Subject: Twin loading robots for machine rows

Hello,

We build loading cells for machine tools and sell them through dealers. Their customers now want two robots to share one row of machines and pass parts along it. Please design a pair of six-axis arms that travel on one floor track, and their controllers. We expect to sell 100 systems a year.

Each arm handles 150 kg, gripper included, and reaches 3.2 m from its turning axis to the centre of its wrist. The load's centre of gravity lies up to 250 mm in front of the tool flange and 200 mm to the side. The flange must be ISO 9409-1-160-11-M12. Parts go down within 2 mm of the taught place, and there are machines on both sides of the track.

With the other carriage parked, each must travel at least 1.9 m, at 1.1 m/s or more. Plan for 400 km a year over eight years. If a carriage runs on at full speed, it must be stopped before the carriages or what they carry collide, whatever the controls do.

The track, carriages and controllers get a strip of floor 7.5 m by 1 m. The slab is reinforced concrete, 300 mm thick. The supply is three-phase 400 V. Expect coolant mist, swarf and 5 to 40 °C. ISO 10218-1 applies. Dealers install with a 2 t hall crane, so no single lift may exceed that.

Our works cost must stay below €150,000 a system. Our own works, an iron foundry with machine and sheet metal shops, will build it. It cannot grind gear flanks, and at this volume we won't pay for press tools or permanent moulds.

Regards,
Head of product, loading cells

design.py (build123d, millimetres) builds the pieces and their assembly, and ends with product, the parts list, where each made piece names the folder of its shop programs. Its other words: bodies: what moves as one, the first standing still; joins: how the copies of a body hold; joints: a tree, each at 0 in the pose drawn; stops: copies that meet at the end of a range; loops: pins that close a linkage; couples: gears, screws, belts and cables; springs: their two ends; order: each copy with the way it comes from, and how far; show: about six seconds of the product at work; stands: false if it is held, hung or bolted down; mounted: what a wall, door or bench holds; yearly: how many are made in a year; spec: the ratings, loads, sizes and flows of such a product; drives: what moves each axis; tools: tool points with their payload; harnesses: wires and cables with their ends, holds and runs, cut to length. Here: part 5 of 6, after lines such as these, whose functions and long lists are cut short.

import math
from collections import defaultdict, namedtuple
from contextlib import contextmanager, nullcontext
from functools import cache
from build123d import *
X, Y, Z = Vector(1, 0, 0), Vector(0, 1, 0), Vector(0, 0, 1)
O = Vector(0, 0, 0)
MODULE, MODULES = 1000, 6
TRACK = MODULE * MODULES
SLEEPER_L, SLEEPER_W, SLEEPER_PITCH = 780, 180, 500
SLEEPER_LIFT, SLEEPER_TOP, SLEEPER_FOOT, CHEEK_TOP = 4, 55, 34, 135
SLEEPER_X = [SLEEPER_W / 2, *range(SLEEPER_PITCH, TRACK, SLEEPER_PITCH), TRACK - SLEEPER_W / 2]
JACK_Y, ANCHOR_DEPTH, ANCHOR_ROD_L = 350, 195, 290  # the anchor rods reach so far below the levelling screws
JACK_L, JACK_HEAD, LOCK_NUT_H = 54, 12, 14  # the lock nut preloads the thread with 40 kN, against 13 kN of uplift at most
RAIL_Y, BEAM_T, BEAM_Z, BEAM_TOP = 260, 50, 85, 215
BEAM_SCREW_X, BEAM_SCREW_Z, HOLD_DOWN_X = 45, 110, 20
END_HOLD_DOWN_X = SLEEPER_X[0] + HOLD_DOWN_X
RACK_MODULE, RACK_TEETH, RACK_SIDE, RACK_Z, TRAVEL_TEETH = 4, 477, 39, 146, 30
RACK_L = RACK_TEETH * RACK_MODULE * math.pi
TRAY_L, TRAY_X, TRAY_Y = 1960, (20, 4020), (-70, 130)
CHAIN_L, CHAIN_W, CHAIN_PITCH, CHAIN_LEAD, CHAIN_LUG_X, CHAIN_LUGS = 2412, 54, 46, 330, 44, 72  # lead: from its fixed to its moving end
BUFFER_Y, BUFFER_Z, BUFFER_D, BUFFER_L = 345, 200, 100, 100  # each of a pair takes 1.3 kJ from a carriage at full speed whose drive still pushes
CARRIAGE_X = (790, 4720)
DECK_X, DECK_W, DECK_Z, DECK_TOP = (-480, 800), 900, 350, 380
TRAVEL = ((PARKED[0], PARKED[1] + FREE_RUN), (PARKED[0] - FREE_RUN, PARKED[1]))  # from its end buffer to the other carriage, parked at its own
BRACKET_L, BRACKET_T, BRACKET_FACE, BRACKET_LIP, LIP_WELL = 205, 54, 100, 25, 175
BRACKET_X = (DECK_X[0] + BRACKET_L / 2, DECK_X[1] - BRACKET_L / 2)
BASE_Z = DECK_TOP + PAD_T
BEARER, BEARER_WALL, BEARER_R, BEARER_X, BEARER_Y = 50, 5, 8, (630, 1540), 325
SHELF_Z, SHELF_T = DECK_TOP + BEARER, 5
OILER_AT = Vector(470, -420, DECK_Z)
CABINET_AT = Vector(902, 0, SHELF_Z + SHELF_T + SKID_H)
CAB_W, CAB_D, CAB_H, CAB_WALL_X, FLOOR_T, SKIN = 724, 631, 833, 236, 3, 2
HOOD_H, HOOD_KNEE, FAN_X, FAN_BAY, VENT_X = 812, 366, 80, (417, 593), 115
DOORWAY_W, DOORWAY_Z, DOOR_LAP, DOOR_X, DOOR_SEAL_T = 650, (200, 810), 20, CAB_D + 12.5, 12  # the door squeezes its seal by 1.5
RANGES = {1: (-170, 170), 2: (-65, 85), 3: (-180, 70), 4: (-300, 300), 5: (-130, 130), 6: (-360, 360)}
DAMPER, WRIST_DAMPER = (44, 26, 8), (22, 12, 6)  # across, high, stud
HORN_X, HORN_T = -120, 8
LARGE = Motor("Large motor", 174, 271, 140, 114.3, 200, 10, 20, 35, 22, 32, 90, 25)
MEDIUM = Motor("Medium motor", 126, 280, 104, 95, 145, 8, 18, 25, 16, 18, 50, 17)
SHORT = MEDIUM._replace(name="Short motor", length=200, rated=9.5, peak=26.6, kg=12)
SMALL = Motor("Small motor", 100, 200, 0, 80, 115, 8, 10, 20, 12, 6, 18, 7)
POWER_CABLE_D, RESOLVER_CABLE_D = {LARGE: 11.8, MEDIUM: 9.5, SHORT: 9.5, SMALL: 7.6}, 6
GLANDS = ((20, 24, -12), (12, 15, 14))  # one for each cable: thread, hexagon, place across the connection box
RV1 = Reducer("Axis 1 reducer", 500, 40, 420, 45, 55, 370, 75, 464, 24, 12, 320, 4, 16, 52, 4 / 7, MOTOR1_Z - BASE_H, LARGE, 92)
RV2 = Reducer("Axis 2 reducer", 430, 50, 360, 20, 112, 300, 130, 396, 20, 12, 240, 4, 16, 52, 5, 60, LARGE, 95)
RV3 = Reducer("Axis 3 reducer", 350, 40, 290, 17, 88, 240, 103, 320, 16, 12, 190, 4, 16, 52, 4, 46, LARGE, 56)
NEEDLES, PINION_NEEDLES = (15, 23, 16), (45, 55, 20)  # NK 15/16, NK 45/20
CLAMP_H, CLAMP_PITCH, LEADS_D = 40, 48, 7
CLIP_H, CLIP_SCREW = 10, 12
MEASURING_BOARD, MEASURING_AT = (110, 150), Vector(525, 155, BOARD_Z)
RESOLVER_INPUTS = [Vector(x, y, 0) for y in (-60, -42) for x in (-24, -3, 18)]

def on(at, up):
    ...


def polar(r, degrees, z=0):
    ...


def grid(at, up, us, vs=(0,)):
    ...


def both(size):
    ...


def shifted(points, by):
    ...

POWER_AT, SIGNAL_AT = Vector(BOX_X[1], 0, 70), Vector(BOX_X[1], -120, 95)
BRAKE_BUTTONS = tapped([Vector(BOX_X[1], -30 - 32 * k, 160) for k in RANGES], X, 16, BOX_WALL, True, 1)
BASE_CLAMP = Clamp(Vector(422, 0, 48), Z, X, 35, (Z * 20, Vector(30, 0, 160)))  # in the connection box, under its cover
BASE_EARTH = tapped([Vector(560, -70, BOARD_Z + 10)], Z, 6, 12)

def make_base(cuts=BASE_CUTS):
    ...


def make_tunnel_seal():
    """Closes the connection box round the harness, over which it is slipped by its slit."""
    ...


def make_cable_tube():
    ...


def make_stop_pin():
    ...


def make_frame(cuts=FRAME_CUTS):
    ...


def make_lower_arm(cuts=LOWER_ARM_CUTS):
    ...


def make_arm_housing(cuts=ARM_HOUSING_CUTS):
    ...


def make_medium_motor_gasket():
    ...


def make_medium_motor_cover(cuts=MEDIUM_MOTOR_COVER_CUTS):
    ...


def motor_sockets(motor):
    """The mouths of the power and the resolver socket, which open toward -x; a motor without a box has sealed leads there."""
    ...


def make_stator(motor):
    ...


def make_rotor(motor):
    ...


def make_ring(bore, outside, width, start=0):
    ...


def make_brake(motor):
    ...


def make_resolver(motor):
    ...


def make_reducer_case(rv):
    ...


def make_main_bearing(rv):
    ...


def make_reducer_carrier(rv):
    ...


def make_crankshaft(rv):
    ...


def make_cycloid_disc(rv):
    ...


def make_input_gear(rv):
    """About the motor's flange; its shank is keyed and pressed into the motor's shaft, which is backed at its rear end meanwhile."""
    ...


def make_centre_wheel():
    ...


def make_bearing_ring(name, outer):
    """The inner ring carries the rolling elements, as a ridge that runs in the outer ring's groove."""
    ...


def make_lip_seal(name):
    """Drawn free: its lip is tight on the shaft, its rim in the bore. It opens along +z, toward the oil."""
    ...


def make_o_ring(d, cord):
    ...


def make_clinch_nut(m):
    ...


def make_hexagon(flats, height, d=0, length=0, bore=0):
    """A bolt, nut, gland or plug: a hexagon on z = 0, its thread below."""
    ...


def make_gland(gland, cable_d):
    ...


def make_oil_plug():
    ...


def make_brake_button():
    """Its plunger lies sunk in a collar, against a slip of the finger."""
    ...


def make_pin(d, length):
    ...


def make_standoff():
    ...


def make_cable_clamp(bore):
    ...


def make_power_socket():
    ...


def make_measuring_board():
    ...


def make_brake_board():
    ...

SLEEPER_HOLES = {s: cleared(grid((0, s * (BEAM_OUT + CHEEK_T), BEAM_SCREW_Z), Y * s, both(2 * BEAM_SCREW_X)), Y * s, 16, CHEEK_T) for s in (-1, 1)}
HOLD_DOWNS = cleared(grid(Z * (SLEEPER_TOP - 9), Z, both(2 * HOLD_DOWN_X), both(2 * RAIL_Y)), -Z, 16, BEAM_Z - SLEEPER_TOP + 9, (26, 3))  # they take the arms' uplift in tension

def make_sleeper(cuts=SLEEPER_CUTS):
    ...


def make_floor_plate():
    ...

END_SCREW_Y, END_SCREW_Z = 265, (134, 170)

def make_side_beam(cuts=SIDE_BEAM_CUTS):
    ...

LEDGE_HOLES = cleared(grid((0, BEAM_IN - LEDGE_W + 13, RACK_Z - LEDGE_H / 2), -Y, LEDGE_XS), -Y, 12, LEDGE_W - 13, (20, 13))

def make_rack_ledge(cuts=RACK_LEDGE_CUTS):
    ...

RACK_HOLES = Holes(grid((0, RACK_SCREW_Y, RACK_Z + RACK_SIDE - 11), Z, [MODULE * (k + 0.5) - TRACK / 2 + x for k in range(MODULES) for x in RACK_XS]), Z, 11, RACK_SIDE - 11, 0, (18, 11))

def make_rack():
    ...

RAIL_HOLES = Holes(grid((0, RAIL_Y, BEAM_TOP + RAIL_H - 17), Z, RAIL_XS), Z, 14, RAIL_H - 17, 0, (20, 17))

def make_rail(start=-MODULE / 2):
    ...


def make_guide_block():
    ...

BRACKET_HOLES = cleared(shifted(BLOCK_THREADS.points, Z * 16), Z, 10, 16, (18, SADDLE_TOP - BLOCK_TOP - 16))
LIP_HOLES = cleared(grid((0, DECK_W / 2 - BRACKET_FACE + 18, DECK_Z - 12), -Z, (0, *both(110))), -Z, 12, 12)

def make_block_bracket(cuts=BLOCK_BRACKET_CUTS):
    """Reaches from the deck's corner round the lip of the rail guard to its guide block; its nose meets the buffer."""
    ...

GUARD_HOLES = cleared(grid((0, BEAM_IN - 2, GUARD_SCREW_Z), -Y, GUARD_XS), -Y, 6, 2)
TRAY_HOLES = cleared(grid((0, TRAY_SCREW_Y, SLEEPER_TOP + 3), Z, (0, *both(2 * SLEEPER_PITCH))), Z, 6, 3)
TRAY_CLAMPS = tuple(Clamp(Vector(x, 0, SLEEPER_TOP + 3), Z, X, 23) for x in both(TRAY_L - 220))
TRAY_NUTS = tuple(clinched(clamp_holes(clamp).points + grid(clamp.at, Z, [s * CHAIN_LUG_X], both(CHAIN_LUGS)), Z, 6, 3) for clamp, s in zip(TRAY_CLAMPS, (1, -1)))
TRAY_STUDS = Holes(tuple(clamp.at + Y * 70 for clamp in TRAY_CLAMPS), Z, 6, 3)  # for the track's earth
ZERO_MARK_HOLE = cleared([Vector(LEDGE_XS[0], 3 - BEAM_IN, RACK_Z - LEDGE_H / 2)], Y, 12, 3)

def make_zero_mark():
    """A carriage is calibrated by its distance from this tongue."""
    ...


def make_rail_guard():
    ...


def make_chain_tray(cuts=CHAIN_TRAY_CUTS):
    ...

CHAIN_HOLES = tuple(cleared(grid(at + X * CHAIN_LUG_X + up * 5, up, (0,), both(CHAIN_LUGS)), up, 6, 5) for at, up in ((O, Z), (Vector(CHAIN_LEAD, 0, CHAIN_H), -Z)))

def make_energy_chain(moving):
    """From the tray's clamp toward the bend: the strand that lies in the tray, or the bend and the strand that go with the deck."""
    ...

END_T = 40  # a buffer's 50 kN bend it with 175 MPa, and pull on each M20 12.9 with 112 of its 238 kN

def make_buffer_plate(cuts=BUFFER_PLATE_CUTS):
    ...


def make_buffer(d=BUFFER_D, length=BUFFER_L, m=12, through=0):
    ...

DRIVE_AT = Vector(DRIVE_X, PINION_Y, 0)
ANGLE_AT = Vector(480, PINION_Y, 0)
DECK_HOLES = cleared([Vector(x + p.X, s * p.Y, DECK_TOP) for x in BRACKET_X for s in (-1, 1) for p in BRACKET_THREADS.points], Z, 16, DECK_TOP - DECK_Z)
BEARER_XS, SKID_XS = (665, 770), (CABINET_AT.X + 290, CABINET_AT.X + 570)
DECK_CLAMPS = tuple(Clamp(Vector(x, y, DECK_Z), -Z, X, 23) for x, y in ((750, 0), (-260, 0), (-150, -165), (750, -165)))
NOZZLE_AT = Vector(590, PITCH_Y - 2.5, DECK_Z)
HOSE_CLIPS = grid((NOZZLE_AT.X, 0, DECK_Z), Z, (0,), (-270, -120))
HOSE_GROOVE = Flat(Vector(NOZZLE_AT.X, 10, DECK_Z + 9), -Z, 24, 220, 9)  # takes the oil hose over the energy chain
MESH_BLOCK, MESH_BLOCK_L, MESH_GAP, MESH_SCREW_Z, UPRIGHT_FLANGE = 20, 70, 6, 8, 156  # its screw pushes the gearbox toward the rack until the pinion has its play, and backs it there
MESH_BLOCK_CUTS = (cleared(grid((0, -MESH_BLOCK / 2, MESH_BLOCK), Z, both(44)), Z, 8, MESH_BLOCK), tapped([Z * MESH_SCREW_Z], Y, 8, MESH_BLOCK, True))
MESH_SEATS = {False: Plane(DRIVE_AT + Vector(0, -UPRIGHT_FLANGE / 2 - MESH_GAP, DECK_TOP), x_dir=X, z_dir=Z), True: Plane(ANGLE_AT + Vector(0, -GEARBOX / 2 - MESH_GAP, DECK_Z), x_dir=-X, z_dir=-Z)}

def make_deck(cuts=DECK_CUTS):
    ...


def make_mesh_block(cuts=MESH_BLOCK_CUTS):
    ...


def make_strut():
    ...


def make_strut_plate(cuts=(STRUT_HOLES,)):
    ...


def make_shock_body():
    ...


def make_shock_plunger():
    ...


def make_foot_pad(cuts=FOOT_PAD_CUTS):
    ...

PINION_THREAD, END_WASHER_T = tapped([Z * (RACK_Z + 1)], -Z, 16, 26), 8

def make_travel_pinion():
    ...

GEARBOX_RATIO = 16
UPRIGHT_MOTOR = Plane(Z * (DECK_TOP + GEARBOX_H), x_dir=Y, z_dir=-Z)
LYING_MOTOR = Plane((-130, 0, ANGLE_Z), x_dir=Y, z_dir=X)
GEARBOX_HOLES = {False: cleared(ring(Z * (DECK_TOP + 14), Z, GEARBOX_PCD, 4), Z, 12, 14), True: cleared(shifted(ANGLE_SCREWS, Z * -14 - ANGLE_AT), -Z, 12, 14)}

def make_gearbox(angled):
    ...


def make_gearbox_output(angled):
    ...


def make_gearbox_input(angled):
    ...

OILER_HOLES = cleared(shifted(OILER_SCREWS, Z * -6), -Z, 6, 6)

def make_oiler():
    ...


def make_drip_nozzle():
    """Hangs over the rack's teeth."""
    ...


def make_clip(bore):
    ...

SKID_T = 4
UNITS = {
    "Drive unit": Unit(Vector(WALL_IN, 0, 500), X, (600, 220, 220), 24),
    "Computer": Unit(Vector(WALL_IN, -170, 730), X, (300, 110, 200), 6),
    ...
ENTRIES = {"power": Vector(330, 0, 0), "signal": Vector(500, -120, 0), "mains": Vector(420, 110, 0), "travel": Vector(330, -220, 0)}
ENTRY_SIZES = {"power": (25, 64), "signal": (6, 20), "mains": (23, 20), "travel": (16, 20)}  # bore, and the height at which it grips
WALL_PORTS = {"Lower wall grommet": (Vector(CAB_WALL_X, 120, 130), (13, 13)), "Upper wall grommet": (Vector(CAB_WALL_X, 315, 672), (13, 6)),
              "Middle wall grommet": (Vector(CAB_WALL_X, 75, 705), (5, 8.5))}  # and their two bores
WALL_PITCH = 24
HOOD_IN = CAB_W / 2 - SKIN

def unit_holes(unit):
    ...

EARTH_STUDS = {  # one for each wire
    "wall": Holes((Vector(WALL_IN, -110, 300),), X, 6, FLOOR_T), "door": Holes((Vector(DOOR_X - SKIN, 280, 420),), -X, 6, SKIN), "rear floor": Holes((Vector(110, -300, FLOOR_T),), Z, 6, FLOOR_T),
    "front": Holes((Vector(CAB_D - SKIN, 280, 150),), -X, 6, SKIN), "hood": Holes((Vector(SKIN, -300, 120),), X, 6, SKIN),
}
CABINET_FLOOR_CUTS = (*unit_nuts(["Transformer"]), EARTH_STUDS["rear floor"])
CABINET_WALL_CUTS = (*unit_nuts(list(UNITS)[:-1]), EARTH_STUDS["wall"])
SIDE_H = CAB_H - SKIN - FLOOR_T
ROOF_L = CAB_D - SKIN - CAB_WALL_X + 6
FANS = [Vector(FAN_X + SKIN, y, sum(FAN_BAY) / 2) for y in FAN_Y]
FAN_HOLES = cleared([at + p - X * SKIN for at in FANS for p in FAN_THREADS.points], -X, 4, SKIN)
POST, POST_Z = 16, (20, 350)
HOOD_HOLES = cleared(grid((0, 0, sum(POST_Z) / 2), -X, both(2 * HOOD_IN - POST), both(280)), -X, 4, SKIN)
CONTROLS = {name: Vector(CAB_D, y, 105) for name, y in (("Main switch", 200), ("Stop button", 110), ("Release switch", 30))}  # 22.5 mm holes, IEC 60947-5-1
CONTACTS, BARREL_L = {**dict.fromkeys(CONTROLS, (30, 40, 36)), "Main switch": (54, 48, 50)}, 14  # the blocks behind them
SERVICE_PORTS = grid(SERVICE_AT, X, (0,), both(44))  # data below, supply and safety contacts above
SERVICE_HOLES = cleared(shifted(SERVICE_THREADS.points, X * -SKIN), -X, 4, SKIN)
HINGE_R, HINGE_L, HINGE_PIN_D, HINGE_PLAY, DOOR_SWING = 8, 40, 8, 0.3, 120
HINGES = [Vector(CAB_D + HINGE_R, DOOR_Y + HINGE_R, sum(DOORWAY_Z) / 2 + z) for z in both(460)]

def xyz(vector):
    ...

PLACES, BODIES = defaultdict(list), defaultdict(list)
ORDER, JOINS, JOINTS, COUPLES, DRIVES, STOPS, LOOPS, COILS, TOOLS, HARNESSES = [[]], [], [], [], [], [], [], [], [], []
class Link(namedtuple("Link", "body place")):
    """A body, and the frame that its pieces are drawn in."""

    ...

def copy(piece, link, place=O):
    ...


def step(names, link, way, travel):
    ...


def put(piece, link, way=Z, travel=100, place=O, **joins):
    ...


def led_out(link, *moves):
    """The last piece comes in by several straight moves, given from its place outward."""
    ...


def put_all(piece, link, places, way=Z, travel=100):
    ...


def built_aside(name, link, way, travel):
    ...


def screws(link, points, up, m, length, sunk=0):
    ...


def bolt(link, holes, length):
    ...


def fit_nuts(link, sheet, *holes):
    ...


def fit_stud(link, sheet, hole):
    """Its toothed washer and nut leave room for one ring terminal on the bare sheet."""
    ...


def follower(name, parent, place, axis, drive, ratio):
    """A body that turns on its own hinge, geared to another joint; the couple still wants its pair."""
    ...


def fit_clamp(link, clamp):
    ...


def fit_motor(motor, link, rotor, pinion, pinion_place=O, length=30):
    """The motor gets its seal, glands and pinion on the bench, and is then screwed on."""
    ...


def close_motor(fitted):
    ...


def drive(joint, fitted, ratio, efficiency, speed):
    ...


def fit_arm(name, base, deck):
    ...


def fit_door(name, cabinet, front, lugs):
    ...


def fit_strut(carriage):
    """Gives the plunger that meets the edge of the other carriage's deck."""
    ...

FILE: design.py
def fit_cabinet(name, carriage):
    cabinet, other_side, over_sill = carriage.at(CABINET_AT), Rot(0, 0, 180), (Z * 170, X * 170)
    under_vents = (Z * -220, X * -300)
    for s in (-1, 1):
        put("Bearer", carriage, place=Y * s * BEARER_Y)
        screws(carriage, grid((0, s * BEARER_Y, DECK_TOP + BEARER_WALL), Z, BEARER_XS), Z, 12, 20, BEARER)
    put("Shelf", carriage)
    with built_aside(f"{name} cabinet", cabinet, Z, 200):
        floor = put("Cabinet floor", cabinet)
        fit_nuts(cabinet, floor, CABINET_FLOOR_CUTS[0])
        units = {"rear floor": fit_stud(cabinet, floor, EARTH_STUDS["rear floor"])}
        for s, side in ((1, Location()), (-1, other_side)):
            skid = put("Skid", cabinet, -Z, place=Pos(CAB_D / 2, s * BEARER_Y) * side, weld=floor)  # MIG stitch welds
            for x in SKID_XS:
                put("Weld nut", carriage, -Y * s, 60, Vector(x, s * BEARER_Y, SHELF_Z + SHELF_T + SKID_T), weld=skid)
        with built_aside(f"{name} wall", cabinet, Z, 100):
            wall = put("Cabinet wall", cabinet, weld=floor)
            for side in (X, -X):
                fit_nuts(cabinet, wall, *(holes for holes in CABINET_WALL_CUTS[:-1] if holes.up == side))
            units["wall"] = fit_stud(cabinet, wall, EARTH_STUDS["wall"])
        sides = [put("Cabinet side", cabinet, place=Pos(0, 0, FLOOR_T + SIDE_H / 2) * Rot(angle, 0, 0), weld=[floor, wall]) for angle in (0, 180)]
        top = cabinet.at(X * (CAB_D - SKIN - ROOF_L / 2))
        roof = put("Cabinet roof", top, weld=sides)
        with built_aside(f"{name} front", cabinet, X, 80):
            front = put("Front panel", cabinet, weld=[floor, roof, *sides])  # the seams of the front bay are sealed before coating
            lugs = [put("Door hinge lug", cabinet, X, 20, at + Z * z, weld=front) for at, z in zip(HINGES, (-HINGE_L, HINGE_L + HINGE_PLAY))]
            units["front"] = fit_stud(cabinet, front, EARTH_STUDS["front"])
        for place in (O, other_side):
            put("Lifting rail", top, place=place, weld=roof)
        cheeks = [put("Hood cheek", cabinet, Y * s, place=Y * s * (CAB_W / 2 - SKIN / 2), weld=floor) for s in (-1, 1)]
        for s, cheek in zip((-1, 1), cheeks):
            put("Hood post", cabinet, -X, 30, Y * s * (HOOD_IN - POST / 2), weld=cheek)
        put("Vent panel", cabinet, -X, 260, weld=cheeks)
        for piece, unit in sorted(UNITS.items(), key=lambda item: item[1].up != -X):  # the resistor goes up behind the wall before the drive's fins stand in its way
            units[piece] = put(piece, cabinet, -X if unit.up == Z else X, 420)
            behind_sill = unit.up == X and unit.at.Z < DOORWAY_Z[0] + unit.size[1]
            if behind_sill:
                led_out(cabinet, X * 250, *over_sill)
            elif unit.up == -X:
                led_out(cabinet, X * -10, *under_vents)
            bolt(cabinet, unit_holes(unit), 12)
            if behind_sill:
                led_out(cabinet, X * 250, *over_sill)
            elif unit.up == -X:
                led_out(cabinet, X * -82, *under_vents)
        units.update((what, put(f"Cable entry {ENTRY_SIZES[what][0]}", cabinet, travel=15, place=at)) for what, at in ENTRIES.items())
        units.update((piece, put(piece, cabinet, X, 15, on(at, X))) for piece, (at, _) in WALL_PORTS.items())
        for piece, at in CONTROLS.items():
            put(piece, cabinet, X, 60, on(at, X))
            put("Panel nut", cabinet, place=on(at - X * SKIN, -X))
            led_out(cabinet, X * -30, *over_sill)
            units[piece] = put(f"{piece} contacts", cabinet, place=on(at, X))
            led_out(cabinet, X * -30, *over_sill)
        units["Service socket"] = put("Service socket", cabinet, X, 10)
        last = bolt(cabinet, SERVICE_HOLES, 10)[0]
        led_out(cabinet, X * -30, *over_sill)
        with built_aside(f"{name} fan hood", cabinet, -X, 260):
            units["fan hood"] = put("Hood", cabinet)
            units["hood"] = fit_stud(cabinet, units["fan hood"], EARTH_STUDS["hood"])
            units["Fans"] = put_all("Fan", cabinet, FANS, X)
            bolt(cabinet, FAN_HOLES, 10)
        bolt(cabinet, HOOD_HOLES, 8)
    seated = screws(carriage, grid(Z * (SHELF_Z - BEARER_WALL), Z, SKID_XS, both(2 * BEARER_Y)), -Z, 10, 25, BEARER)[0]
    units["door"] = fit_door(name, cabinet, front, lugs)
    wire_cabinet(name, last, cabinet, units)
    return seated, units


def fit_system():
    track, sides = Link("track", Pos(0, 0, ANCHOR_DEPTH)), (Location(), Rot(0, 0, 180))
    modules = [Pos(MODULE * (k + 0.5), 0) for k in range(MODULES)]
    feet = grid(O, Z, SLEEPER_X, both(2 * JACK_Y))

    def under_beams(holes, offset):
        return [p + X * x for x in SLEEPER_X for p in holes.points if round(p.X + x) % SLEEPER_PITCH in (offset, SLEEPER_PITCH - offset)]

    put_all("Floor plate", track, feet)
    with built_aside("bed", track, Z, 100):
        put_all("Sleeper", track, [X * x for x in SLEEPER_X])
        for alternate in (modules[::2], modules[1::2]):
            put_all("Side beam", track, [m * side for m in alternate for side in sides])
        for holes in SLEEPER_HOLES.values():
            screws(track, under_beams(holes, BEAM_SCREW_X), holes.up, 16, 40)
        screws(track, under_beams(HOLD_DOWNS, HOLD_DOWN_X) + under_beams(HOLD_DOWNS, END_HOLD_DOWN_X), -Z, 16, 60)
        put_all("Lock nut", track, shifted(feet, Z * SLEEPER_FOOT), travel=30)  # tightened once the bed is level
        put_all("Levelling screw", track, shifted(feet, Z * JACK_L), travel=50)
    seats = shifted(feet, Z * (JACK_L + JACK_HEAD))
    put_all("Anchor rod", track, shifted(feet[:2], Z * -ANCHOR_DEPTH), travel=270)
    put_all("Anchor nut", track, seats[:2], travel=35)
    put_all("Anchor bolt", track, seats[2:], travel=125)  # 44 mm into the foundation's M20 sleeves, which are bonded in 205 deep
    rails = [Pos(MODULE * k, 0) for k in range(1, MODULES)]
    halves = [end * Pos(0, y) for end in (Location(), Pos(TRACK, 0) * sides[1]) for y in (0, -2 * RAIL_Y)]
    for alternate in (rails[::2], rails[1::2]):
        put_all("Rail", track, [m * side for m in alternate for side in sides])
    put_all("Half rail", track, halves)
    points = [(m * side * Pos(p)).position for m in rails for side in sides for p in RAIL_HOLES.points] + [(m * Pos(p)).position for m in halves for p in RAIL_HOLES.points if p.X > 0]
    screws(track, points, Z, 12, 40, RAIL_HOLES.well[1])
    put_all("Rack ledge", track, modules, -Y)
    screws(track, [m.position + p for m in modules for p in LEDGE_HOLES.points], -Y, 12, 35, LEDGE_HOLES.well[1])
    rack = put("Rack", track, -Y, place=X * TRACK / 2)
    bolt(track.at(X * TRACK / 2), RACK_HOLES, 45)
    anchorages, chains = [], []
    for x, inner in zip(TRAY_X, (1, 0)):
        tray, clamp, earth = track.at(X * (x + TRAY_L / 2)), TRAY_CLAMPS[inner], TRAY_STUDS.points[inner]
        with built_aside(f"tray at {x}", tray, Z, 200):
            sheet = put("Chain tray", tray)
            fit_nuts(tray, sheet, TRAY_NUTS[inner])
            stud = fit_stud(tray, sheet, TRAY_STUDS._replace(points=[earth]))
        bolt(tray, TRAY_HOLES, 12)
        anchorages.append(fit_clamp(tray, clamp))
        chains.append(tray.at(Pos(clamp.at) * sides[inner]))
        wire_track(f"track earth {len(chains)}", stud, tray.at(Pos(earth) * sides[inner]))
    for module in modules[::MODULES // 2]:
        put("Zero mark", track.at(module))
        bolt(track.at(module), ZERO_MARK_HOLE, 20)

    names = ("near", "far")
    carriages = [track.at(X * x, f"{name} carriage") for name, x in zip(names, CARRIAGE_X)]
    brackets, corners_of = [], [Pos(x, 0) * side for x in BRACKET_X for side in sides]
    for carriage, way in zip(carriages, (-X, X)):
        put_all("Guide block", carriage, corners_of, way, 1800)
        brackets.append(put_all("Block bracket", carriage, corners_of, travel=150))
        for corner in corners_of:
            bolt(carriage.at(corner), BRACKET_HOLES, 30)

    meeting = []
    for k, (name, carriage, angled) in enumerate(zip(names, carriages, (True, False))):
        joint, gearbox, at = f"{name} travel", "Angle gearbox" if angled else "Upright gearbox", ANGLE_AT if angled else DRIVE_AT
        JOINTS.append({"name": joint, "type": "slide", "on": track.body, "moves": carriage.body, "at": carriage.point((0, RAIL_Y, BEAM_TOP + 20)), "axis": xyz(X), "range": list(TRAVEL[k]),
                       "after": {f"{names[1 - k]} travel": TRAVEL[1 - k][1 - k]}})
        STOPS.append({"joint": joint, "at": TRAVEL[k][1 - k], "between": meeting})
        radius, seat = RACK_MODULE * TRAVEL_TEETH / 2, carriage.at(at)
        output, mesh = follower(f"{joint} pinion", seat, O, xyz(Z), joint, math.degrees(1 / radius))
        flange = seat.at(LYING_MOTOR if angled else UPRIGHT_MOTOR)
        rotor, couple = follower(f"{joint} rotor", flange, O, flange.way(-Z), output.body, GEARBOX_RATIO)
        in_mesh = Rot(0, 0, 90 - math.degrees((TRACK / 2 - RACK_L / 2 - CARRIAGE_X[k] - at.X) % (math.pi * RACK_MODULE) / radius))
        strands = (chains[k], chains[k].at(O, carriage.body))
        step([copy(f"Energy chain {part} strand", link) for part, link in zip(("fixed", "moving"), strands)], track, Z, 400)
        bolt(strands[0], CHAIN_HOLES[0], 12)

        def motorise():
            fitted = fit_motor(MEDIUM, flange, rotor, f"{gearbox} input")
            close_motor(fitted)
            return fitted

        with built_aside(f"{name} deck", carriage, Z, 250):
            deck = put("Deck", carriage)
            shaft = step([copy(f"{gearbox} case", seat), copy(f"{gearbox} output", output, in_mesh)], seat, -Z if angled else Z, 250)[1]
            bolt(seat, GEARBOX_HOLES[angled], 30)
            jack = carriage.at(MESH_SEATS[angled])
            put("Mesh block", jack, travel=30)
            bolt(jack, MESH_BLOCK_CUTS[0], 30)
            screws(jack, [Vector(0, MESH_GAP - 30, MESH_SCREW_Z)], -Y, 8, 30)
            mesh.update(between=[put("Travel pinion", output, -Z, 50, Pos(0, 0, RACK_Z) * in_mesh, press=shaft), rack])
            put("End washer", output, -Z, 10, on(Z * RACK_Z, -Z))
            screws(output, [Z * (RACK_Z - END_WASHER_T)], -Z, 16, 30)
            if angled:
                motor = motorise()
            clamps = [fit_clamp(carriage, clamp) for clamp in ((DECK_CLAMPS[0], DECK_CLAMPS[-1]._replace(bore=16)) if angled else DECK_CLAMPS[1:])]
            oiler = put("Oiler", carriage, -Z, 20)
            bolt(carriage, OILER_HOLES, 16)
            clips = put_all("Hose clip", carriage, [on(p, -Z) for p in HOSE_CLIPS], -Z, 20)
            screws(carriage, shifted(HOSE_CLIPS, Vector(CLIP_SCREW, 0, -CLIP_H)), -Z, 4, 16)
            lay_hose(name, carriage, oiler, clips, put("Drip nozzle", carriage, -Z, 20, on(NOZZLE_AT, -Z)))
        bolt(carriage, DECK_HOLES, 60)
        for corner in map(carriage.at, corners_of):
            bolt(corner, LIP_HOLES, 25)
            led_out(corner, Z * -(LIP_WELL + 35), Y * 120)
        bolt(strands[1], CHAIN_HOLES[1], 12)
        meeting.append(fit_strut(carriage) if angled else deck)
        box = fit_arm(name, carriage.at(Z * BASE_Z), deck)
        if not angled:
            motor = motorise()
        couple.update(between=[motor.pinion, shaft], unit=True)
        drive(joint, motor, GEARBOX_RATIO * 1000 / radius, 0.92, 1250)
        seated, units = fit_cabinet(name, carriage)
        wire_carriage(name, seated, angled, carriage, units, box, motor, anchorages[k], clamps)

    half = MODULES // 2
    for way, row in ((-X, modules[half - 1::-1]), (X, modules[half:])):  # the guards slide in from the nearer end, the innermost first
        for k, module in enumerate(row):
            put_all("Rail guard", track.at(module), sides, way, MODULE * (half - k) + 20)
            for side in sides:
                bolt(track.at(module * side), GUARD_HOLES, 12)
    for k, end in enumerate((track.at(Pos(-END_T / 2, 0) * sides[1]), track.at(X * (TRACK + END_T / 2)))):
        put_all("Buffer plate", end, sides, X, 20)
        screws(end, [Vector(END_T / 2, y, z) for y in both(2 * END_SCREW_Y) for z in END_SCREW_Z], X, 20, 80)
        buffer = put_all("Buffer", end, [on((-END_T / 2, y, BUFFER_Z), -X) for y in both(2 * BUFFER_Y)], -X, 25)[0]
        STOPS.append({"joint": f"{names[k]} travel", "at": TRAVEL[k][k], "between": [brackets[k][-k], buffer]})


# ---------------------------------------------------------------- wiring
# Rails of each carriage:
#   400 V, 3 phases, 20 A: plant, energy chain, mains terminals with breaker, main switch, transformer, contactor unit, drive unit.
#   DC link, 750 V while the motors brake: drive unit to the braking resistor, 38 A at peak; its thermal switch goes back to the drive unit, which drops the contactors.
#   24 V, 20 A: power supply, to the computer (5 A), the contactor unit (2 A) and four fans (2 A), and through both contactors to the drive's brake outputs (7 A).
#   Earth: mains terminals to the welded cabinet, its door and hood, the drive unit, each motor and the arm's base; the plant bonds the track.
#   12 V and 3.3 V, 0.3 A: regulators of the measuring board, fed by the computer; without mains a 7.2 V battery feeds them, and the board counts on.
# Motors 1 to 6 and their brakes: drive unit, floor cable, power socket, one six-core cable each. Six buttons on the base release them through the brake board, whose supply
#   (pins 37 and 38) is dead until the release switch is turned, which also locks the contactors out, or an outside 24 V is plugged on.
# Resolvers 1 to 6: one screened cable each, earthed at the measuring board; RS-422 by the signal socket, computer.
# Travel motor, its brake and its resolver: two cables to the drive unit.
# Stop button, the pendant's stop and enabling switch, the cell's gate and its stop: two channels each to the contactor unit, which cuts the drives' 400 V and the brakes' 24 V.
# Reset, start and the key for automatic or manual mode are on the cell's panel outside the fence, and come in through the energy chain; nothing on a carriage starts it.
# Network: each computer, through its energy chain, to the cell's switch; the two exchange their positions and keep their distance.
# The arm's cables are torsion cables for 360 degrees a metre.

MOTOR_CORES = (("U", "black"), ("V", "brown"), ("W", "grey"), ("PE", "green-yellow"), ("BRAKE", "red"), ("RETURN", "blue"))
RESOLVER_NETS = ("EXC+", "EXC-", "SIN{}+", "SIN{}-", "COS{}+", "COS{}-", "GND")  # three twisted pairs, and the screen's drain wire

LINK_NETS = ("+24V", "GND", "TX+", "TX-", "RX+", "RX-")
BRAKE_NETS = (*(f"BRAKE{k}" for k in RANGES), "+24V", *["GND"] * (len(RANGES) + 1))
BUTTON_NETS = (*(f"KEY{k}" for k in RANGES), *["GND"] * len(RANGES))
COLOURS = ("white", "brown", "green", "yellow", "grey", "pink", "blue", "red", "black", "violet", "grey-pink", "red-blue", "white-green", "brown-green")
PHASES = (("L1", "brown"), ("L2", "black"), ("L3", "grey"), ("PE", "green-yellow"))
DC = (("+24V", "red"), ("GND", "blue"))
MOTOR_CABLES = {LARGE: (4, 14), MEDIUM: (1.5, 7), SHORT: (1.5, 5), SMALL: (0.75, 3)}  # mm2 of phases and earth, amps over a cycle at full load
EARTH_WIRE = [["PE", "a.1", "b.1", "6 mm2 green-yellow"]]


def via(link, *points):
    return [link.point(p) for p in points]


def tied(*run):
    return {"via": list(run), "cover": "ties"}


def end(piece, by, link, at, out, row, **more):
    return {"on": piece, "by": by, "at": link.point(at), "out": link.way(out), "row": link.way(row), **more}


def cable(kind, start, finish, cores, amps, first=1, **more):
    return {"kind": kind, "from": start, "to": finish, **more,
            "cores": [[net, str(first + k), str(k + 1), colour, 0 if net[:2] == "PE" else 1 if net[:2] in ("BR", "RE") else amps] for k, (net, colour) in enumerate(cores)]}


def channels(*nets):
    return [f"{net}{k}" for net in nets for k in ("1", "1R", "2", "2R")]


def size_cores(cores, motor):
    mm2, amps = MOTOR_CABLES[motor]
    for core in cores[:len(PHASES)]:
        core[3:] = f"{core[3]} {mm2} mm2", core[4] and amps


def harness(name, after, ends, runs, cables, holds=(), wires=()):
    HARNESSES.append({"name": name, "after": after, "ends": ends, "holds": dict(holds), "runs": runs, "cables": cables, "wires": list(wires)})
    return HARNESSES[-1]


def lay_hose(name, carriage, oiler, clips, nozzle):
    ends = {"a": end(oiler, "fitting", carriage, OILER_AT + Vector(40, 24, -16), Y, X), "b": end(nozzle, "fitting", carriage, NOZZLE_AT + Vector(0, -7, -10), -Y, X)}
    holds = {f"clip {k}": {"by": clip, "at": carriage.point(at - Z * CLIP_H / 2), "along": xyz(Y)} for k, (clip, at) in enumerate(zip(clips, HOSE_CLIPS), 1)}
    groove = via(carriage, *grid(HOSE_GROOVE.at - Z * 4, Z, (0,), (-60, -10, 50)))
    harness(f"{name} oil hose", nozzle, ends, [["a", 160, "clip 1", 150, "clip 2", 315, *groove, "b"]], [{"kind": "PU hose", "d": 6, "from": "a", "to": "b"}], holds)


def wire_track(name, stud, at):
    ends = {"a": end(stud, "ring M6", at, O, -X, Z), "b": {"by": "open", "at": at.point((-290, 0, -SLEEPER_TOP - 3)), "out": xyz(Z), "row": xyz(Y)}}
    harness(name, stud, ends, [["a", 330, *via(at, (-120, 0, 6), (-240, 0, 6)), "b"]], [], wires=EARTH_WIRE)


def motor_cables(k, motor, power, first, signal, first_signal=1):
    cables = [cable(f"6x{min(MOTOR_CABLES[motor][0], 1.5)} robot cable", power, f"power {k}", [(f"{net}{k}", colour) for net, colour in MOTOR_CORES], 1, first, d=POWER_CABLE_D[motor]),
              cable("7x0.25 screened robot cable", signal, f"resolver {k}", zip((net.format(k) for net in RESOLVER_NETS), COLOURS), 0.05, first_signal, d=RESOLVER_CABLE_D)]
    size_cores(cables[0]["cores"], motor)
    return cables


def wire_motor(loom, k, fitted, hold, lengths, points, **when):
    """Leads a motor's two cables from a hold, each through its own gland, to their plugs."""
    motor, link = fitted.motor, fitted.link
    for what, by, at, gland, length, plug_l in zip(("power", "resolver"), ("Mega-Fit 2x3", "Micro-Fit 2x4"), motor_sockets(motor), fitted.glands, lengths, (29, 23)):
        loom["ends"][f"{what} {k}"] = end(fitted.stator, by, link, at, -X, Z, fitted_in_place=True, **when)
        loom["holds"][f"{what} gland {k}"] = {"by": gland, "at": link.point((-motor.box / 2 - 4, at.Y, at.Z)), "along": link.way(X)}
        beside = [xyz(Vector(p) + Vector(link.way(Y * at.Y / 2))) for p in points]
        loom["runs"] += [[hold, length, *beside, f"{what} gland {k}"], [f"{what} gland {k}", motor.box - plug_l, f"{what} {k}"]]
    if motor is LARGE:
        loom["ends"][f"power {k}"]["mm2"] = MOTOR_CABLES[motor][0]  # the plug's largest contact


def wire_hand(name, after, wrist, fitted, holds):
    """Motor 6 has fine flying leads, which lie still as far as the clip on the trunnion. From there a coil of 1 1/4 turns opens and closes with axis 5,
    so that they bend and don't twist. They end in two plugs under the wrist cover. Gives their mates."""
    ends, mates = {"leads": end(fitted.stator, "lead", fitted.link, sum(motor_sockets(SMALL), O) / 2, -X, Z, pitch=2)}, {}
    coil = [polar(48, 180 + 45 * k, 121 + 3.2 * k) for k in range(1, 11)]
    still = via(wrist, (4, -72, -8), (8, -98, -14), (9, -116, -7), (9, -124, 11), (1, -124, 29), (-17, -123, 37), (-35, -122, 29), (-43, -121, 11))
    runs = [tied("leads", 195, *still, "trunnion"), tied("trunnion", 730, *via(wrist, *((p.X, -p.Z, p.Y) for p in coil), (130, -146, -30)), "cheek")]
    for plug, by, z, length in (("power 6", "Mini-Fit 2x3", 9, 97), ("resolver 6", "Micro-Fit 2x4", -9, 100)):
        ends[plug] = {"by": by, "at": wrist.point((380, -138, z)), "out": wrist.way(-X), "row": wrist.way(Y), "mates": f"{name} arm.{plug}", "body": wrist.body, "fitted_in_place": True}
        mates[plug] = {**ends[plug], "out": wrist.way(X), "mates": f"{name} hand.{plug}"}
        runs.append(["cheek", length, plug])
    power, resolver = motor_cables(6, SMALL, "leads", 1, "leads", len(MOTOR_CORES) + 1)
    harness(f"{name} hand", after, ends, runs, [{**resolver, "kind": "7x0.08 screened robot cable", "d": 4.4}], holds,
            [[net, f"leads.{a}", f"power 6.{b}", f"0.75 mm2 {colour} PTFE flex 600 V", amps] for (net, a, b, _, amps), (_, colour) in zip(power["cores"], MOTOR_CORES)])
    return mates


def wire_arm(name, after, base, lower, housing, wrist, motors, holds, box):
    ends = {"socket": end(box["power"], "heavy-duty 48", base, POWER_AT - X * 12, -X, Y, amps=25, fitted_in_place=True), "release": {"board": box["brake"], "ref": "J1"},
            "earth": end(box["earth"], "ring M6", base, BASE_EARTH.points[0], -X, Z), **wire_hand(name, after, wrist, motors[6], {what: holds.pop(what) for what in ("trunnion", "cheek")}),
            **{f"input {k}": {"board": box["measuring"], "ref": f"J{k}", "keyed": "numbered sleeves"} for k in motors}}
    holds = {**holds, "base": {"at": base.point((280, 0, BASE_CLAMP.at.Z + CLAMP_H / 2)), "along": xyz(X)}, "neck": {"at": housing.point((-203, -158, 210)), "along": xyz(Z)}}
    brake_pins = (*range(5, 36, 6), 37, *range(6, 37, 6), 38)
    loom = harness(f"{name} arm", after, ends, [
        ["socket", 116, "box", 143, "base"], ["earth", 220, *via(base, (500, -45, 48)), "box"],
        tied("release", 230, *via(base, (508, -105, 100), (492, -40, 95)), "box"),
        *([f"input {k}", 240 + 4 * k, *via(base, (at.X, at.Y - 10, 110), (at.X - 5, at.Y - 55, 135), (485, 12, 88)), "box"] for k, at in enumerate(shifted(RESOLVER_INPUTS, MEASURING_AT), 1)),
        ["base", 1000, *via(base, (170, -45, 40), (80, -140, 30), (-10, -110, 45), (12, -20, 140), (20, -10, 240), (22, -5, 340), (0, -25, 450)), "web"],
        ["base", 1020, *via(base, (130, 15, 50), (20, 25, 95), (-5, 24, 200), (-5, 24, 340), (-10, 50, 440), (-18, 140, 480)), "guide"],
        ["guide", 1290, *via(base, (-50, 470, 480), (-170, 520, 610), (-295, 460, 750)), *via(lower, (0, 338, 0), (-15, 225, 80), (-70, 205, 300)), "arm"],
        ["arm", 1320, *via(lower, (-60, 250, 950), (-10, 262, 1200), (0, 338, 1280)), *via(housing, (-15, 440, 40), (-50, 480, 130), (-85, 440, 225)), "horn"],
        tied("horn", 375, *via(housing, (-95, 240, 310), (-130, 160, 362), (-185, 95, 364)), "top", 290, *via(housing, (-200, -70, 345), (-203, -140, 275)), "neck"),
        tied("neck", 255, *via(housing, (-180, -160, 135), (-110, -158, 130)), "side", 290, *via(housing, (70, -140, 135), (118, -124, 70), (142, -102, 28)), "under"),
        ["under", 1820, *via(housing, (305, -88, 35), (377, -48, 110), (322, -5, 192), (200, 0, 200), (-150, 5, 200), (-600, 10, 195)), "collar"],
        *(["collar", 265, *via(wrist, (462, 0, z), (460, -100, z)), plug] for plug, z in (("power 6", 26), ("resolver 6", -26))),
    ], [line for k, fitted in motors.items() for line in motor_cables(k, fitted.motor, "socket", 6 * k - 5, f"input {k}")], holds,
        [[f"RELEASE>{net}" if pin == 37 else net if pin % 6 else f"RETURN{pin // 6}>{net}", f"socket.{pin}", f"release.{k}", "0.75 mm2 " + ("blue" if net == "GND" else "red"), 1] for k, (net, pin) in enumerate(zip(BRAKE_NETS, brake_pins), 1)])
    loom["wires"].append(["PE", "socket.39", "earth.1", "4 mm2 green-yellow"])
    for k, way in enumerate((
            ("web", (340, 270), via(base, (-62, -15, 690), (-25, 5, 705), (15, -15, 668))),
            ("web", (570, 585), via(base, (-45, -40, 700), (-50, -200, 760), (-130, -330, 780))),
            ("side", (395, 400), via(housing, (100, -150, 135), (150, -160, 85), (172, -174, 40), (135, -174, 2))),
            ("neck", (400, 400), via(housing, (-204, -180, 90), (-185, -225, 10), (-130, -246, -2), (-104, -246, 40))),
            ("collar", (235, 225), via(wrist, (462, 5, 0), (466, -55, 0)))), 1):
        wire_motor(loom, k, motors[k], *way)
    buttons = {f"button {k}": end(button, "lead", base, at - X * 24, -X, Y, pitch=4) for k, button, at in zip(RANGES, box["buttons"], BRAKE_BUTTONS.points)}
    harness(f"{name} brake buttons", after, {"board": {"board": box["brake"], "ref": "J2"}, **buttons}, [["board", 70, "fork"], *(["fork", length, button] for button, length in zip(buttons, (115, 100, 95, 100, 115, 140)))], [],
            {"fork": {"at": base.point((510, -130, 115)), "along": xyz(Z)}},
            [[net, f"board.{pin + 1}", f"button {pin % 6 + 1}.{pin // 6 + 1}", "AWG24 " + ("blue" if net == "GND" else "white"), 0.01] for pin, net in enumerate(BUTTON_NETS)])
    harness(f"{name} serial link", after, {"board": {"board": box["measuring"], "ref": "J7"}, "socket": end(box["signal"], "lead", base, SIGNAL_AT - X * 12, -X, Y, pitch=2)},
            [["board", 410, *via(base, (560, 70, 140), (520, -20, 160), (500, -90, 125), (545, -120, 97)), "socket"]], [cable("6x0.25 screened cable", "board", "socket", zip(LINK_NETS, COLOURS), 0.1)])


def wire_cabinet(name, after, cabinet, units):
    def terminal(piece, at, out, row=Y, by="ferrule", **more):
        return end(units[piece], by, cabinet, at, out, row, **({"pitch": 6} if by == "ferrule" else {}), **more)

    def port(piece, bore):
        return {"by": units[piece], "at": cabinet.point(WALL_PORTS[piece][0] + Vector(FLOOR_T / 2, 0, both(WALL_PITCH)[bore])), "along": xyz(X)}

    def lead(what, kind, cores, amps, start, finish, *way, **holds):
        line = cable(kind, "a", "b", cores, amps) if cores else {"kind": kind, "d": 6, "from": "a", "to": "b"}
        harness(f"{name} {what}", after, {"a": terminal(*start), "b": terminal(*finish)}, [["a", *(cabinet.point(w) if isinstance(w, tuple) else w for w in way), "b"]], [line], holds)

    switch, button, key = (at - X * (BARREL_L + CONTACTS[piece][2]) for piece, at in CONTROLS.items())
    lead("switch feed", "3x4 cable", PHASES[:3], 20, ("Mains terminals", (275, 20, 259), Z), ("Main switch", switch + Vector(25, 0, 24), Z), 550, (315, 42, 335), (450, 120, 330), (580, 192, 230))
    lead("primary", "3x4 cable", PHASES[:3], 20, ("Main switch", switch, -X), ("Transformer", (205, 120, 118), X), 355, (470, 185, 108), (330, 122, 118), "wall", 27, wall=port("Lower wall grommet", 0))
    lead("secondary", "4x4 cable", PHASES, 20, ("Transformer", (205, 120, 142), X), ("Contactor unit", (349, 210, 205), X), 27, "wall", 330, (320, 120, 142), (410, 140, 160), (415, 195, 195), wall=port("Lower wall grommet", 1))
    lead("drive feed", "4x4 cable", PHASES, 20, ("Contactor unit", (300, 230, 275), Z), ("Drive unit", (300, 230, 390), -Z), 105)
    lead("resistor line", "3x2.5 silicone cable", (("DC+", "brown"), ("DUMP", "black"), PHASES[-1]), 9, ("Braking resistor", (182, 10, 730), Y, Z, "lead"), ("Drive unit", (320, 75, 610), Z),
         105, "wall", 150, wall=port("Middle wall grommet", 1))
    lead("resistor guard", "2x0.5 silicone cable", zip(("HOT", "HOTR"), COLOURS), 0.1, ("Braking resistor", (182, 10, 705), Y, Z, "lead"), ("Drive unit", (300, 75, 610), Z),
         105, "wall", 115, wall=port("Middle wall grommet", 0))
    lead("auxiliary feed", "4x4 cable", PHASES, 1, ("Transformer", (150, 180, 263), Z), ("Power supply", (340, 270, 700), Y, Z), 495, (150, 260, 500), (165, 312, 635), "wall", 160, (310, 335, 680), wall=port("Upper wall grommet", 0))
    lead("computer feed", "2x1.5 cable", DC, 5, ("Power supply", (300, 130, 750), -Y, Z), ("Computer", (300, -20, 750), Y, Z), 145)
    lead("brake feed", "2x1.5 cable", DC, 7, ("Power supply", (369, 205, 700), X), ("Contactor unit", (349, 205, 262), X), 615, (470, 205, 660), (490, 205, 480), (450, 205, 297))
    lead("brake line", "3x1.5 cable", (("SAFE24V", "red"), DC[1], ("RELEASE", "violet")), 7, ("Contactor unit", (300, 180, 275), Z), ("Drive unit", (300, 180, 390), -Z), 105)
    lead("safety feed", "2x1.5 cable", DC, 1, ("Power supply", (369, 180, 700), X), ("Contactor unit", (349, 180, 255), X), 620, (470, 180, 660), (490, 180, 480), (450, 180, 290))
    lead("stop circuit", "4x0.5 cable", zip(channels("STOP"), COLOURS), 0.1, ("Stop button", button, -X), ("Contactor unit", (349, 230, 255), X), 340, (500, 140, 150), (450, 215, 240))
    lead("release circuit", "4x0.5 cable", zip(("+24V", "RELEASE", "LOCKOUT", "LOCKOUTR"), COLOURS), 2, ("Release switch", key, -X), ("Contactor unit", (349, 255, 200), X), 400, (500, 80, 140), (465, 230, 190))
    lead("pendant safety", "10x0.5 cable", zip(("+24V", "GND", *channels("HALT", "ENABLE")), COLOURS), 0.5, ("Service socket", SERVICE_PORTS[1], -X, Y, "M12 12"), ("Contactor unit", (349, 260, 228), X),
         730, (540, -270, 135), (470, -120, 170), (480, 200, 220))
    lead("drive bus", "Cat6", (), 0, ("Computer", (439, -60, 700), X, Y, "RJ45"), ("Drive unit", (459, -60, 570), X, Y, "RJ45"), 205, (530, -60, 640))
    lead("safety bus", "Cat6", (), 0, ("Drive unit", (459, 280, 420), X, Y, "RJ45"), ("Contactor unit", (349, 280, 255), X, Y, "RJ45"), 295, (520, 280, 360), (460, 280, 270))
    lead("pendant line", "Cat6", (), 0, ("Computer", (439, -290, 700), X, Y, "RJ45"), ("Service socket", SERVICE_PORTS[0], -X, Y, "RJ45"), 740, (520, -290, 640), (510, -310, 150))
    eyelet = lambda stud, out: terminal(stud, EARTH_STUDS[stud].points[0], out, EARTH_STUDS[stud].up, "ring M6")
    for what, start, finish, length in (("drive", terminal("Mains terminals", (290, -20, 259), Z), terminal("Drive unit", (275, -70, 390), -Z), 150), ("cabinet", terminal("Mains terminals", (260, -30, 259), Z), eyelet("wall", Y), 100),
                                        ("door", eyelet("front", Z), eyelet("door", -Z), 300), ("hood", eyelet("rear floor", -X), eyelet("hood", Z), 280)):
        harness(f"{name} {what} earth", after, {"a": start, "b": finish}, [["a", length, "b"]], [], wires=EARTH_WIRE)
    fans = {f"fan {k}": end(fan, "JST XH 2", cabinet, at + Vector(38, 0, 0), X, Y) for k, (fan, at) in enumerate(zip(units["Fans"], FANS), 1)}
    harness(f"{name} fans", after, {"supply": terminal("Power supply", (280, 270, 750), Y, Z, "pluggable 5.08 8"), **fans},
            [["supply", 125, *via(cabinet, (285, 320, 725)), "wall"], {"via": ["wall", 400, *via(cabinet, (190, 290, 665), (155, 45, 665)), "fork"], "cover": "ties"},
             *(["fork", 85 + abs(at.Y), *via(cabinet, (165, at.Y / 2, 540)), fan] for fan, at in zip(fans, FANS))], [],
            {"fork": {"tie": units["fan hood"], "at": cabinet.point((VENT_X + 26, 0, FAN_BAY[1] + 22)), "along": xyz(Z)}, "wall": port("Upper wall grommet", 1)},  # tied between two slots, clear of the heat sink
            [[net, f"supply.{2 * k + pin}", f"{fan}.{pin}", f"AWG22 {colour}", 0.5] for k, fan in enumerate(fans) for pin, (net, colour) in enumerate(DC, 1)])


def wire_carriage(name, after, angled, carriage, units, box, motor, anchorage, clamps):
    base, cabinet = carriage.at(Z * BASE_Z), carriage.at(CABINET_AT)
    entry = lambda what: {"entry": {"by": units[what], "at": cabinet.point(ENTRIES[what] + Z * ENTRY_SIZES[what][1]), "along": xyz(Z)}}
    floor_cable = cable("39x0.75 screened cable", "a", "b", [*((f"{net}{k}", colour) for k in RANGES for net, colour in MOTOR_CORES), ("RELEASE", "violet"), DC[1], ("PE", "green-yellow 4 mm2")], 1, d=ENTRY_SIZES["power"][0])
    for k, size in enumerate((LARGE, LARGE, LARGE, MEDIUM, SHORT, SMALL)):
        size_cores(floor_cable["cores"][6 * k:], size)
    harness(f"{name} floor cable", after, {"a": end(units["Drive unit"], "heavy-duty 48", cabinet, (345, -20, 390), -Z, Y, amps=25, fitted_in_place=True), "b": end(box["power"], "heavy-duty 48", base, POWER_AT + X * 22, X, Y, amps=25)},
            [["a", 270, "entry", 655, *via(cabinet, (288, 0, -42), (190, 0, -84)), "b"]], [floor_cable], entry("power"))
    harness(f"{name} signal cable", after, {"a": end(units["Computer"], "M12 8", cabinet, (439, -120, 730), X, Y), "b": end(box["signal"], "M12 8", base, SIGNAL_AT + X * 14, X, Y)},
            [["a", 780, *via(cabinet, (550, -120, 670), (520, -120, 300)), "entry", 825, *via(cabinet, (420, -120, -70)), "b"]], [cable("6x0.25 screened cable", "a", "b", zip(LINK_NETS, COLOURS), 0.1)], entry("signal"))

    ends = {plug: end(units["Drive unit"], by, cabinet, (330, y, 390), -Z, X) for plug, by, y in (("output", "Mega-Fit 2x3", -235), ("feedback", "Micro-Fit 2x4", -205))}
    holds, down = {"fork": {"at": cabinet.point((330, -220, 240)), "along": xyz(Z)}, **entry("travel")}, via(cabinet, (250, -215, -70))
    if angled:
        holds["deck"] = clamps[-1]
        run, way = [620, *down, *via(carriage, (930, -175, 465), (850, -167, 400)), "deck"], ("deck", (860, 860), via(carriage, (230, -150, 315), (100, -50, 290)))
    else:
        run, way = [], ("entry", (890, 880), down + via(carriage, (900, -180, 490), (770, -110, 610), (715, -20, 734)))
    loom = harness(f"{name} travel motor", after, ends, [["output", 145, "fork"], ["feedback", 150, "fork"], ["fork", 230, "entry", *run]], motor_cables(7, MEDIUM, "output", 1, "feedback"), holds)
    wire_motor(loom, 7, motor, *way, after=motor.glands[-1])

    bend = -X if angled else X
    holds = {"tray": {**anchorage, "along": xyz(bend)}, "deck": {**clamps[0], "along": xyz(bend)}, **entry("mains")}
    onward = ["deck"]
    if not angled:
        holds.update(turn=clamps[1], rear=clamps[2])
        onward += [510, *via(carriage, (-390, -35, 330), (-390, -130, 330), (-300, -165, 330)), "turn", 910, "rear"]
    y = DECK_CLAMPS[0 if angled else -1].at.Y
    ends = {"plant": {"by": "open", "at": xyz(Vector(anchorage["at"][0], 0, ANCHOR_DEPTH) - bend * 290), "out": xyz(Z), "row": xyz(Y)},  # it goes on into the plant's floor duct
            "terminals": end(units["Mains terminals"], "ferrule", cabinet, (275, 0, 175), -Z, Y, pitch=10), "gate": end(units["Contactor unit"], "ferrule", cabinet, (320, 260, 185), -Z, Y, pitch=5),
            "network": end(units["Computer"], "RJ45", cabinet, (439, -40, 760), X, Y)}
    harness(f"{name} mains", after, ends, [
        ["plant", 345, "tray"],
        {"via": ["tray", CHAIN_L, "deck"], "chain": True},
        [*onward, 714 if angled else 769, *via(carriage, (850, y + 30, 400), (930, y + 70, 450)), *via(cabinet, (330, 100, -85)), "entry"],
        ["entry", 264, *via(cabinet, (380, 75, 85), (300, 25, 110)), "terminals"], ["entry", 274, *via(cabinet, (400, 160, 85), (335, 240, 115)), "gate"],
        ["entry", 885, *via(cabinet, (440, 85, 150), (560, 30, 400), (570, -20, 690)), "network"],
    ], [cable("4x6 chain cable", "plant", "terminals", PHASES, 20), cable("14x0.25 screened chain cable", "plant", "gate", zip((*channels("GATE", "CELL", "MANUAL"), "START", "STARTR"), COLOURS), 0.1, len(PHASES) + 1),
        {"kind": "Cat6 chain cable", "d": 6.5, "from": "plant", "to": "network"}], holds)


fit_system()


def copies(piece):
    return [f"{piece}-{k + 1}" for k in range(len(PLACES[piece]))]


def pose(name, travel, *angles):
    return {f"{name} travel": travel, **{f"{name} axis {k}": a for k, a in enumerate(angles, 1)}}


if __name__ == "__main__":
    def placed(name, piece):
        return [place * piece for place in PLACES[name]]

    assembly = Compound(children=[
        *placed("Floor plate", make_floor_plate()),  # Floor plate
        *placed("Sleeper", make_sleeper()),  # Sleeper
        *placed("Levelling screw", make_hexagon(46, JACK_HEAD, 36, JACK_L, 22)),  # Levelling screw
        *placed("Lock nut", make_hexagon(55, LOCK_NUT_H, bore=36)),  # Lock nut
        *placed("Side beam", make_side_beam()),  # Side beam
        *placed("Anchor rod", make_pin(20, ANCHOR_ROD_L)),  # Anchor rod
        *placed("Anchor nut", make_hexagon(30, 18, bore=20)),  # Anchor nut
        *placed("Anchor bolt", make_hexagon(30, 12.5, 20, 120)),  # Anchor bolt
        *placed("Rail", make_rail()),  # Rail
        *placed("Half rail", make_rail(0)),  # Half rail
        *placed("Rack ledge", make_rack_ledge()),  # Rack ledge
        *placed("Rack", make_rack()),  # Rack
        *placed("Chain tray", make_chain_tray()),  # Chain tray
        *placed("Clinch nut M6", make_clinch_nut(6)),  # Clinch nut M6
        *placed("Earth stud", make_pin(6, 16)),  # Earth stud
        *placed("Toothed washer", make_ring(6.4, 11, 0.7)),  # Toothed washer
        *placed("Earth nut", make_hexagon(10, 5.2, bore=6)),  # Earth nut
        *placed("Cable clamp 23", make_cable_clamp(23)),  # Cable clamp 23
        *placed("Zero mark", make_zero_mark()),  # Zero mark
        *placed("Guide block", make_guide_block()),  # Guide block
        *placed("Block bracket", make_block_bracket()),  # Block bracket
        *placed("Rail guard", make_rail_guard()),  # Rail guard
        *placed("Buffer plate", make_buffer_plate()),  # Buffer plate
        *placed("Buffer", make_buffer()),  # Buffer
        *placed("Energy chain fixed strand", make_energy_chain(False)),  # Energy chain fixed strand
        *placed("Energy chain moving strand", make_energy_chain(True)),  # Energy chain moving strand
        *placed("Deck", make_deck()),  # Deck
        *placed("Angle gearbox case", make_gearbox(True)),  # Angle gearbox case
        *placed("Angle gearbox output", make_gearbox_output(True)),  # Angle gearbox output
        *placed("Travel pinion", make_travel_pinion()),  # Travel pinion
        *placed("End washer", make_ring(17, 56, END_WASHER_T)),  # End washer
        *placed("Medium motor stator", make_stator(MEDIUM)),  # Medium motor stator
        *placed("Medium motor rotor", make_rotor(MEDIUM)),  # Medium motor rotor
        *placed("Medium motor brake", make_brake(MEDIUM)),  # Medium motor brake
        *placed("Medium motor resolver", make_resolver(MEDIUM)),  # Medium motor resolver
        *placed("Medium motor seal", make_o_ring(MEDIUM.pilot, 2)),  # Medium motor seal
        *placed("Angle gearbox input", make_gearbox_input(True)),  # Angle gearbox input
        *placed("Gland 12", make_gland(GLANDS[0], POWER_CABLE_D[LARGE])),  # Gland 12
        *placed("Gland 10", make_gland(GLANDS[0], POWER_CABLE_D[MEDIUM])),  # Gland 10
        *placed("Gland 6", make_gland(GLANDS[1], RESOLVER_CABLE_D)),  # Gland 6
        *placed("Medium motor gasket", make_medium_motor_gasket()),  # Medium motor gasket
        *placed("Medium motor cover", make_medium_motor_cover()),  # Medium motor cover
        *placed("Cable clamp 7", make_cable_clamp(LEADS_D)),  # Cable clamp 7
        *placed("Lead clip", make_clip(LEADS_D)),  # Lead clip
        *placed("Cable clamp 16", make_cable_clamp(16)),  # Cable clamp 16
        *placed("Oiler", make_oiler()),  # Oiler
        *placed("Hose clip", make_clip(6)),  # Hose clip
        *placed("Drip nozzle", make_drip_nozzle()),  # Drip nozzle
        *placed("Mesh block", make_mesh_block()),  # Mesh block
        *placed("Strut", make_strut()),  # Strut
        *placed("Strut plate", make_strut_plate()),  # Strut plate
        *placed("Shock absorber body", make_shock_body()),  # Shock absorber body
        *placed("Shock absorber plunger", make_shock_plunger()),  # Shock absorber plunger
        *placed("Dowel", make_pin(16, 90)),  # Dowel
        *placed("Foot pad", make_foot_pad()),  # Foot pad
        *placed("Base", make_base()),  # Base
        *placed("Cable tube", make_cable_tube()),  # Cable tube
        *placed("Cable clamp 35", make_cable_clamp(35)),  # Cable clamp 35
        *placed("Oil plug", make_oil_plug()),  # Oil plug
        *placed("Tunnel seal", make_tunnel_seal()),  # Tunnel seal
        *placed("Foot washer", make_ring(25, 44, 4)),  # Foot washer
        *placed("Foot bolt", make_hexagon(36, 15, 24, 100)),  # Foot bolt
        *placed("Standoff", make_standoff()),  # Standoff
        *placed("Measuring board", make_measuring_board()),  # Measuring board
        *placed("Brake board", make_brake_board()),  # Brake board
        *placed("Power socket", make_power_socket()),  # Power socket
        *placed("Signal socket", make_hexagon(28, 14, 25, 12)),  # Signal socket
        *placed("Brake button", make_brake_button()),  # Brake button
        *placed("Axis 1 reducer case", make_reducer_case(RV1)),  # Axis 1 reducer case
        *placed("Axis 1 reducer carrier", make_reducer_carrier(RV1)),  # Axis 1 reducer carrier
        *placed("Axis 1 reducer main bearing", make_main_bearing(RV1)),  # Axis 1 reducer main bearing
        *placed("Axis 1 reducer crank", make_crankshaft(RV1)),  # Axis 1 reducer crank
        *placed("Axis 1 reducer disc", make_cycloid_disc(RV1)),  # Axis 1 reducer disc
        *placed("Centre wheel", make_centre_wheel()),  # Centre wheel
        *placed("Axis 1 reducer seal", make_o_ring(RV1.body_d, 3)),  # Axis 1 reducer seal
        *placed("Carrier seal", make_o_ring(RV1.out_d, 3)),  # Carrier seal
        *placed("Stop pin", make_stop_pin()),  # Stop pin
        *placed("Frame", make_frame()),  # Frame
        *placed("Frame seal", make_lip_seal("Frame seal")),  # Frame seal
        *placed("Pinion bearing", make_ring(PINION_NEEDLES[0] + 0.03, *PINION_NEEDLES[1:])),  # Pinion bearing
        *placed("Damper", make_buffer(*DAMPER)),  # Damper
        *placed("Horn damper", make_buffer(*DAMPER, HORN_T)),  # Horn damper
        *placed("Wrist damper", make_buffer(*WRIST_DAMPER)),  # Wrist damper
        *placed("Cable clamp 27", make_cable_clamp(27)),  # Cable clamp 27
        *placed("Cable clamp 18", make_cable_clamp(18)),  # Cable clamp 18
        *placed("Large motor stator", make_stator(LARGE)),  # Large motor stator
        *placed("Large motor rotor", make_rotor(LARGE)),  # Large motor rotor
        *placed("Large motor brake", make_brake(LARGE)),  # Large motor brake
        *placed("Large motor resolver", make_resolver(LARGE)),  # Large motor resolver
        *placed("Large motor seal", make_o_ring(LARGE.pilot, 2)),  # Large motor seal
        *placed("Axis 1 reducer input gear", make_input_gear(RV1)),  # Axis 1 reducer input gear
        *placed("Axis 2 reducer case", make_reducer_case(RV2)),  # Axis 2 reducer case
        *placed("Axis 2 reducer carrier", make_reducer_carrier(RV2)),  # Axis 2 reducer carrier
        *placed("Axis 2 reducer main bearing", make_main_bearing(RV2)),  # Axis 2 reducer main bearing
        *placed("Axis 2 reducer crank", make_crankshaft(RV2)),  # Axis 2 reducer crank
        *placed("Axis 2 reducer disc", make_cycloid_disc(RV2)),  # Axis 2 reducer disc
        *placed("Axis 2 reducer seal", make_o_ring(RV2.body_d, 3)),  # Axis 2 reducer seal
        *placed("Axis 2 reducer input gear", make_input_gear(RV2)),  # Axis 2 reducer input gear
        *placed("Lower arm", make_lower_arm()),  # Lower arm
        *placed("Arm housing", make_arm_housing()),  # Arm housing
        *placed("Axis 3 reducer case", make_reducer_case(RV3)),  # Axis 3 reducer case
        *placed("Axis 3 reducer carrier", make_reducer_carrier(RV3)),  # Axis 3 reducer carrier
        *placed("Axis 3 reducer main bearing", make_main_bearing(RV3)),  # Axis 3 reducer main bearing
        *placed("Axis 3 reducer crank", make_crankshaft(RV3)),  # Axis 3 reducer crank
        *placed("Axis 3 reducer disc", make_cycloid_disc(RV3)),  # Axis 3 reducer disc
        *placed("Axis 3 reducer seal", make_o_ring(RV3.body_d, 3)),  # Axis 3 reducer seal
        *placed("Axis 3 reducer input gear", make_input_gear(RV3)),  # Axis 3 reducer input gear
        *placed("Bearing 32934 outer", make_bearing_ring("32934", True)),  # Bearing 32934 outer
        *placed("Bearing 32934 inner", make_bearing_ring("32934", False)),  # Bearing 32934 inner
        *placed("Tube seal", make_lip_seal("Tube seal")),  # Tube seal
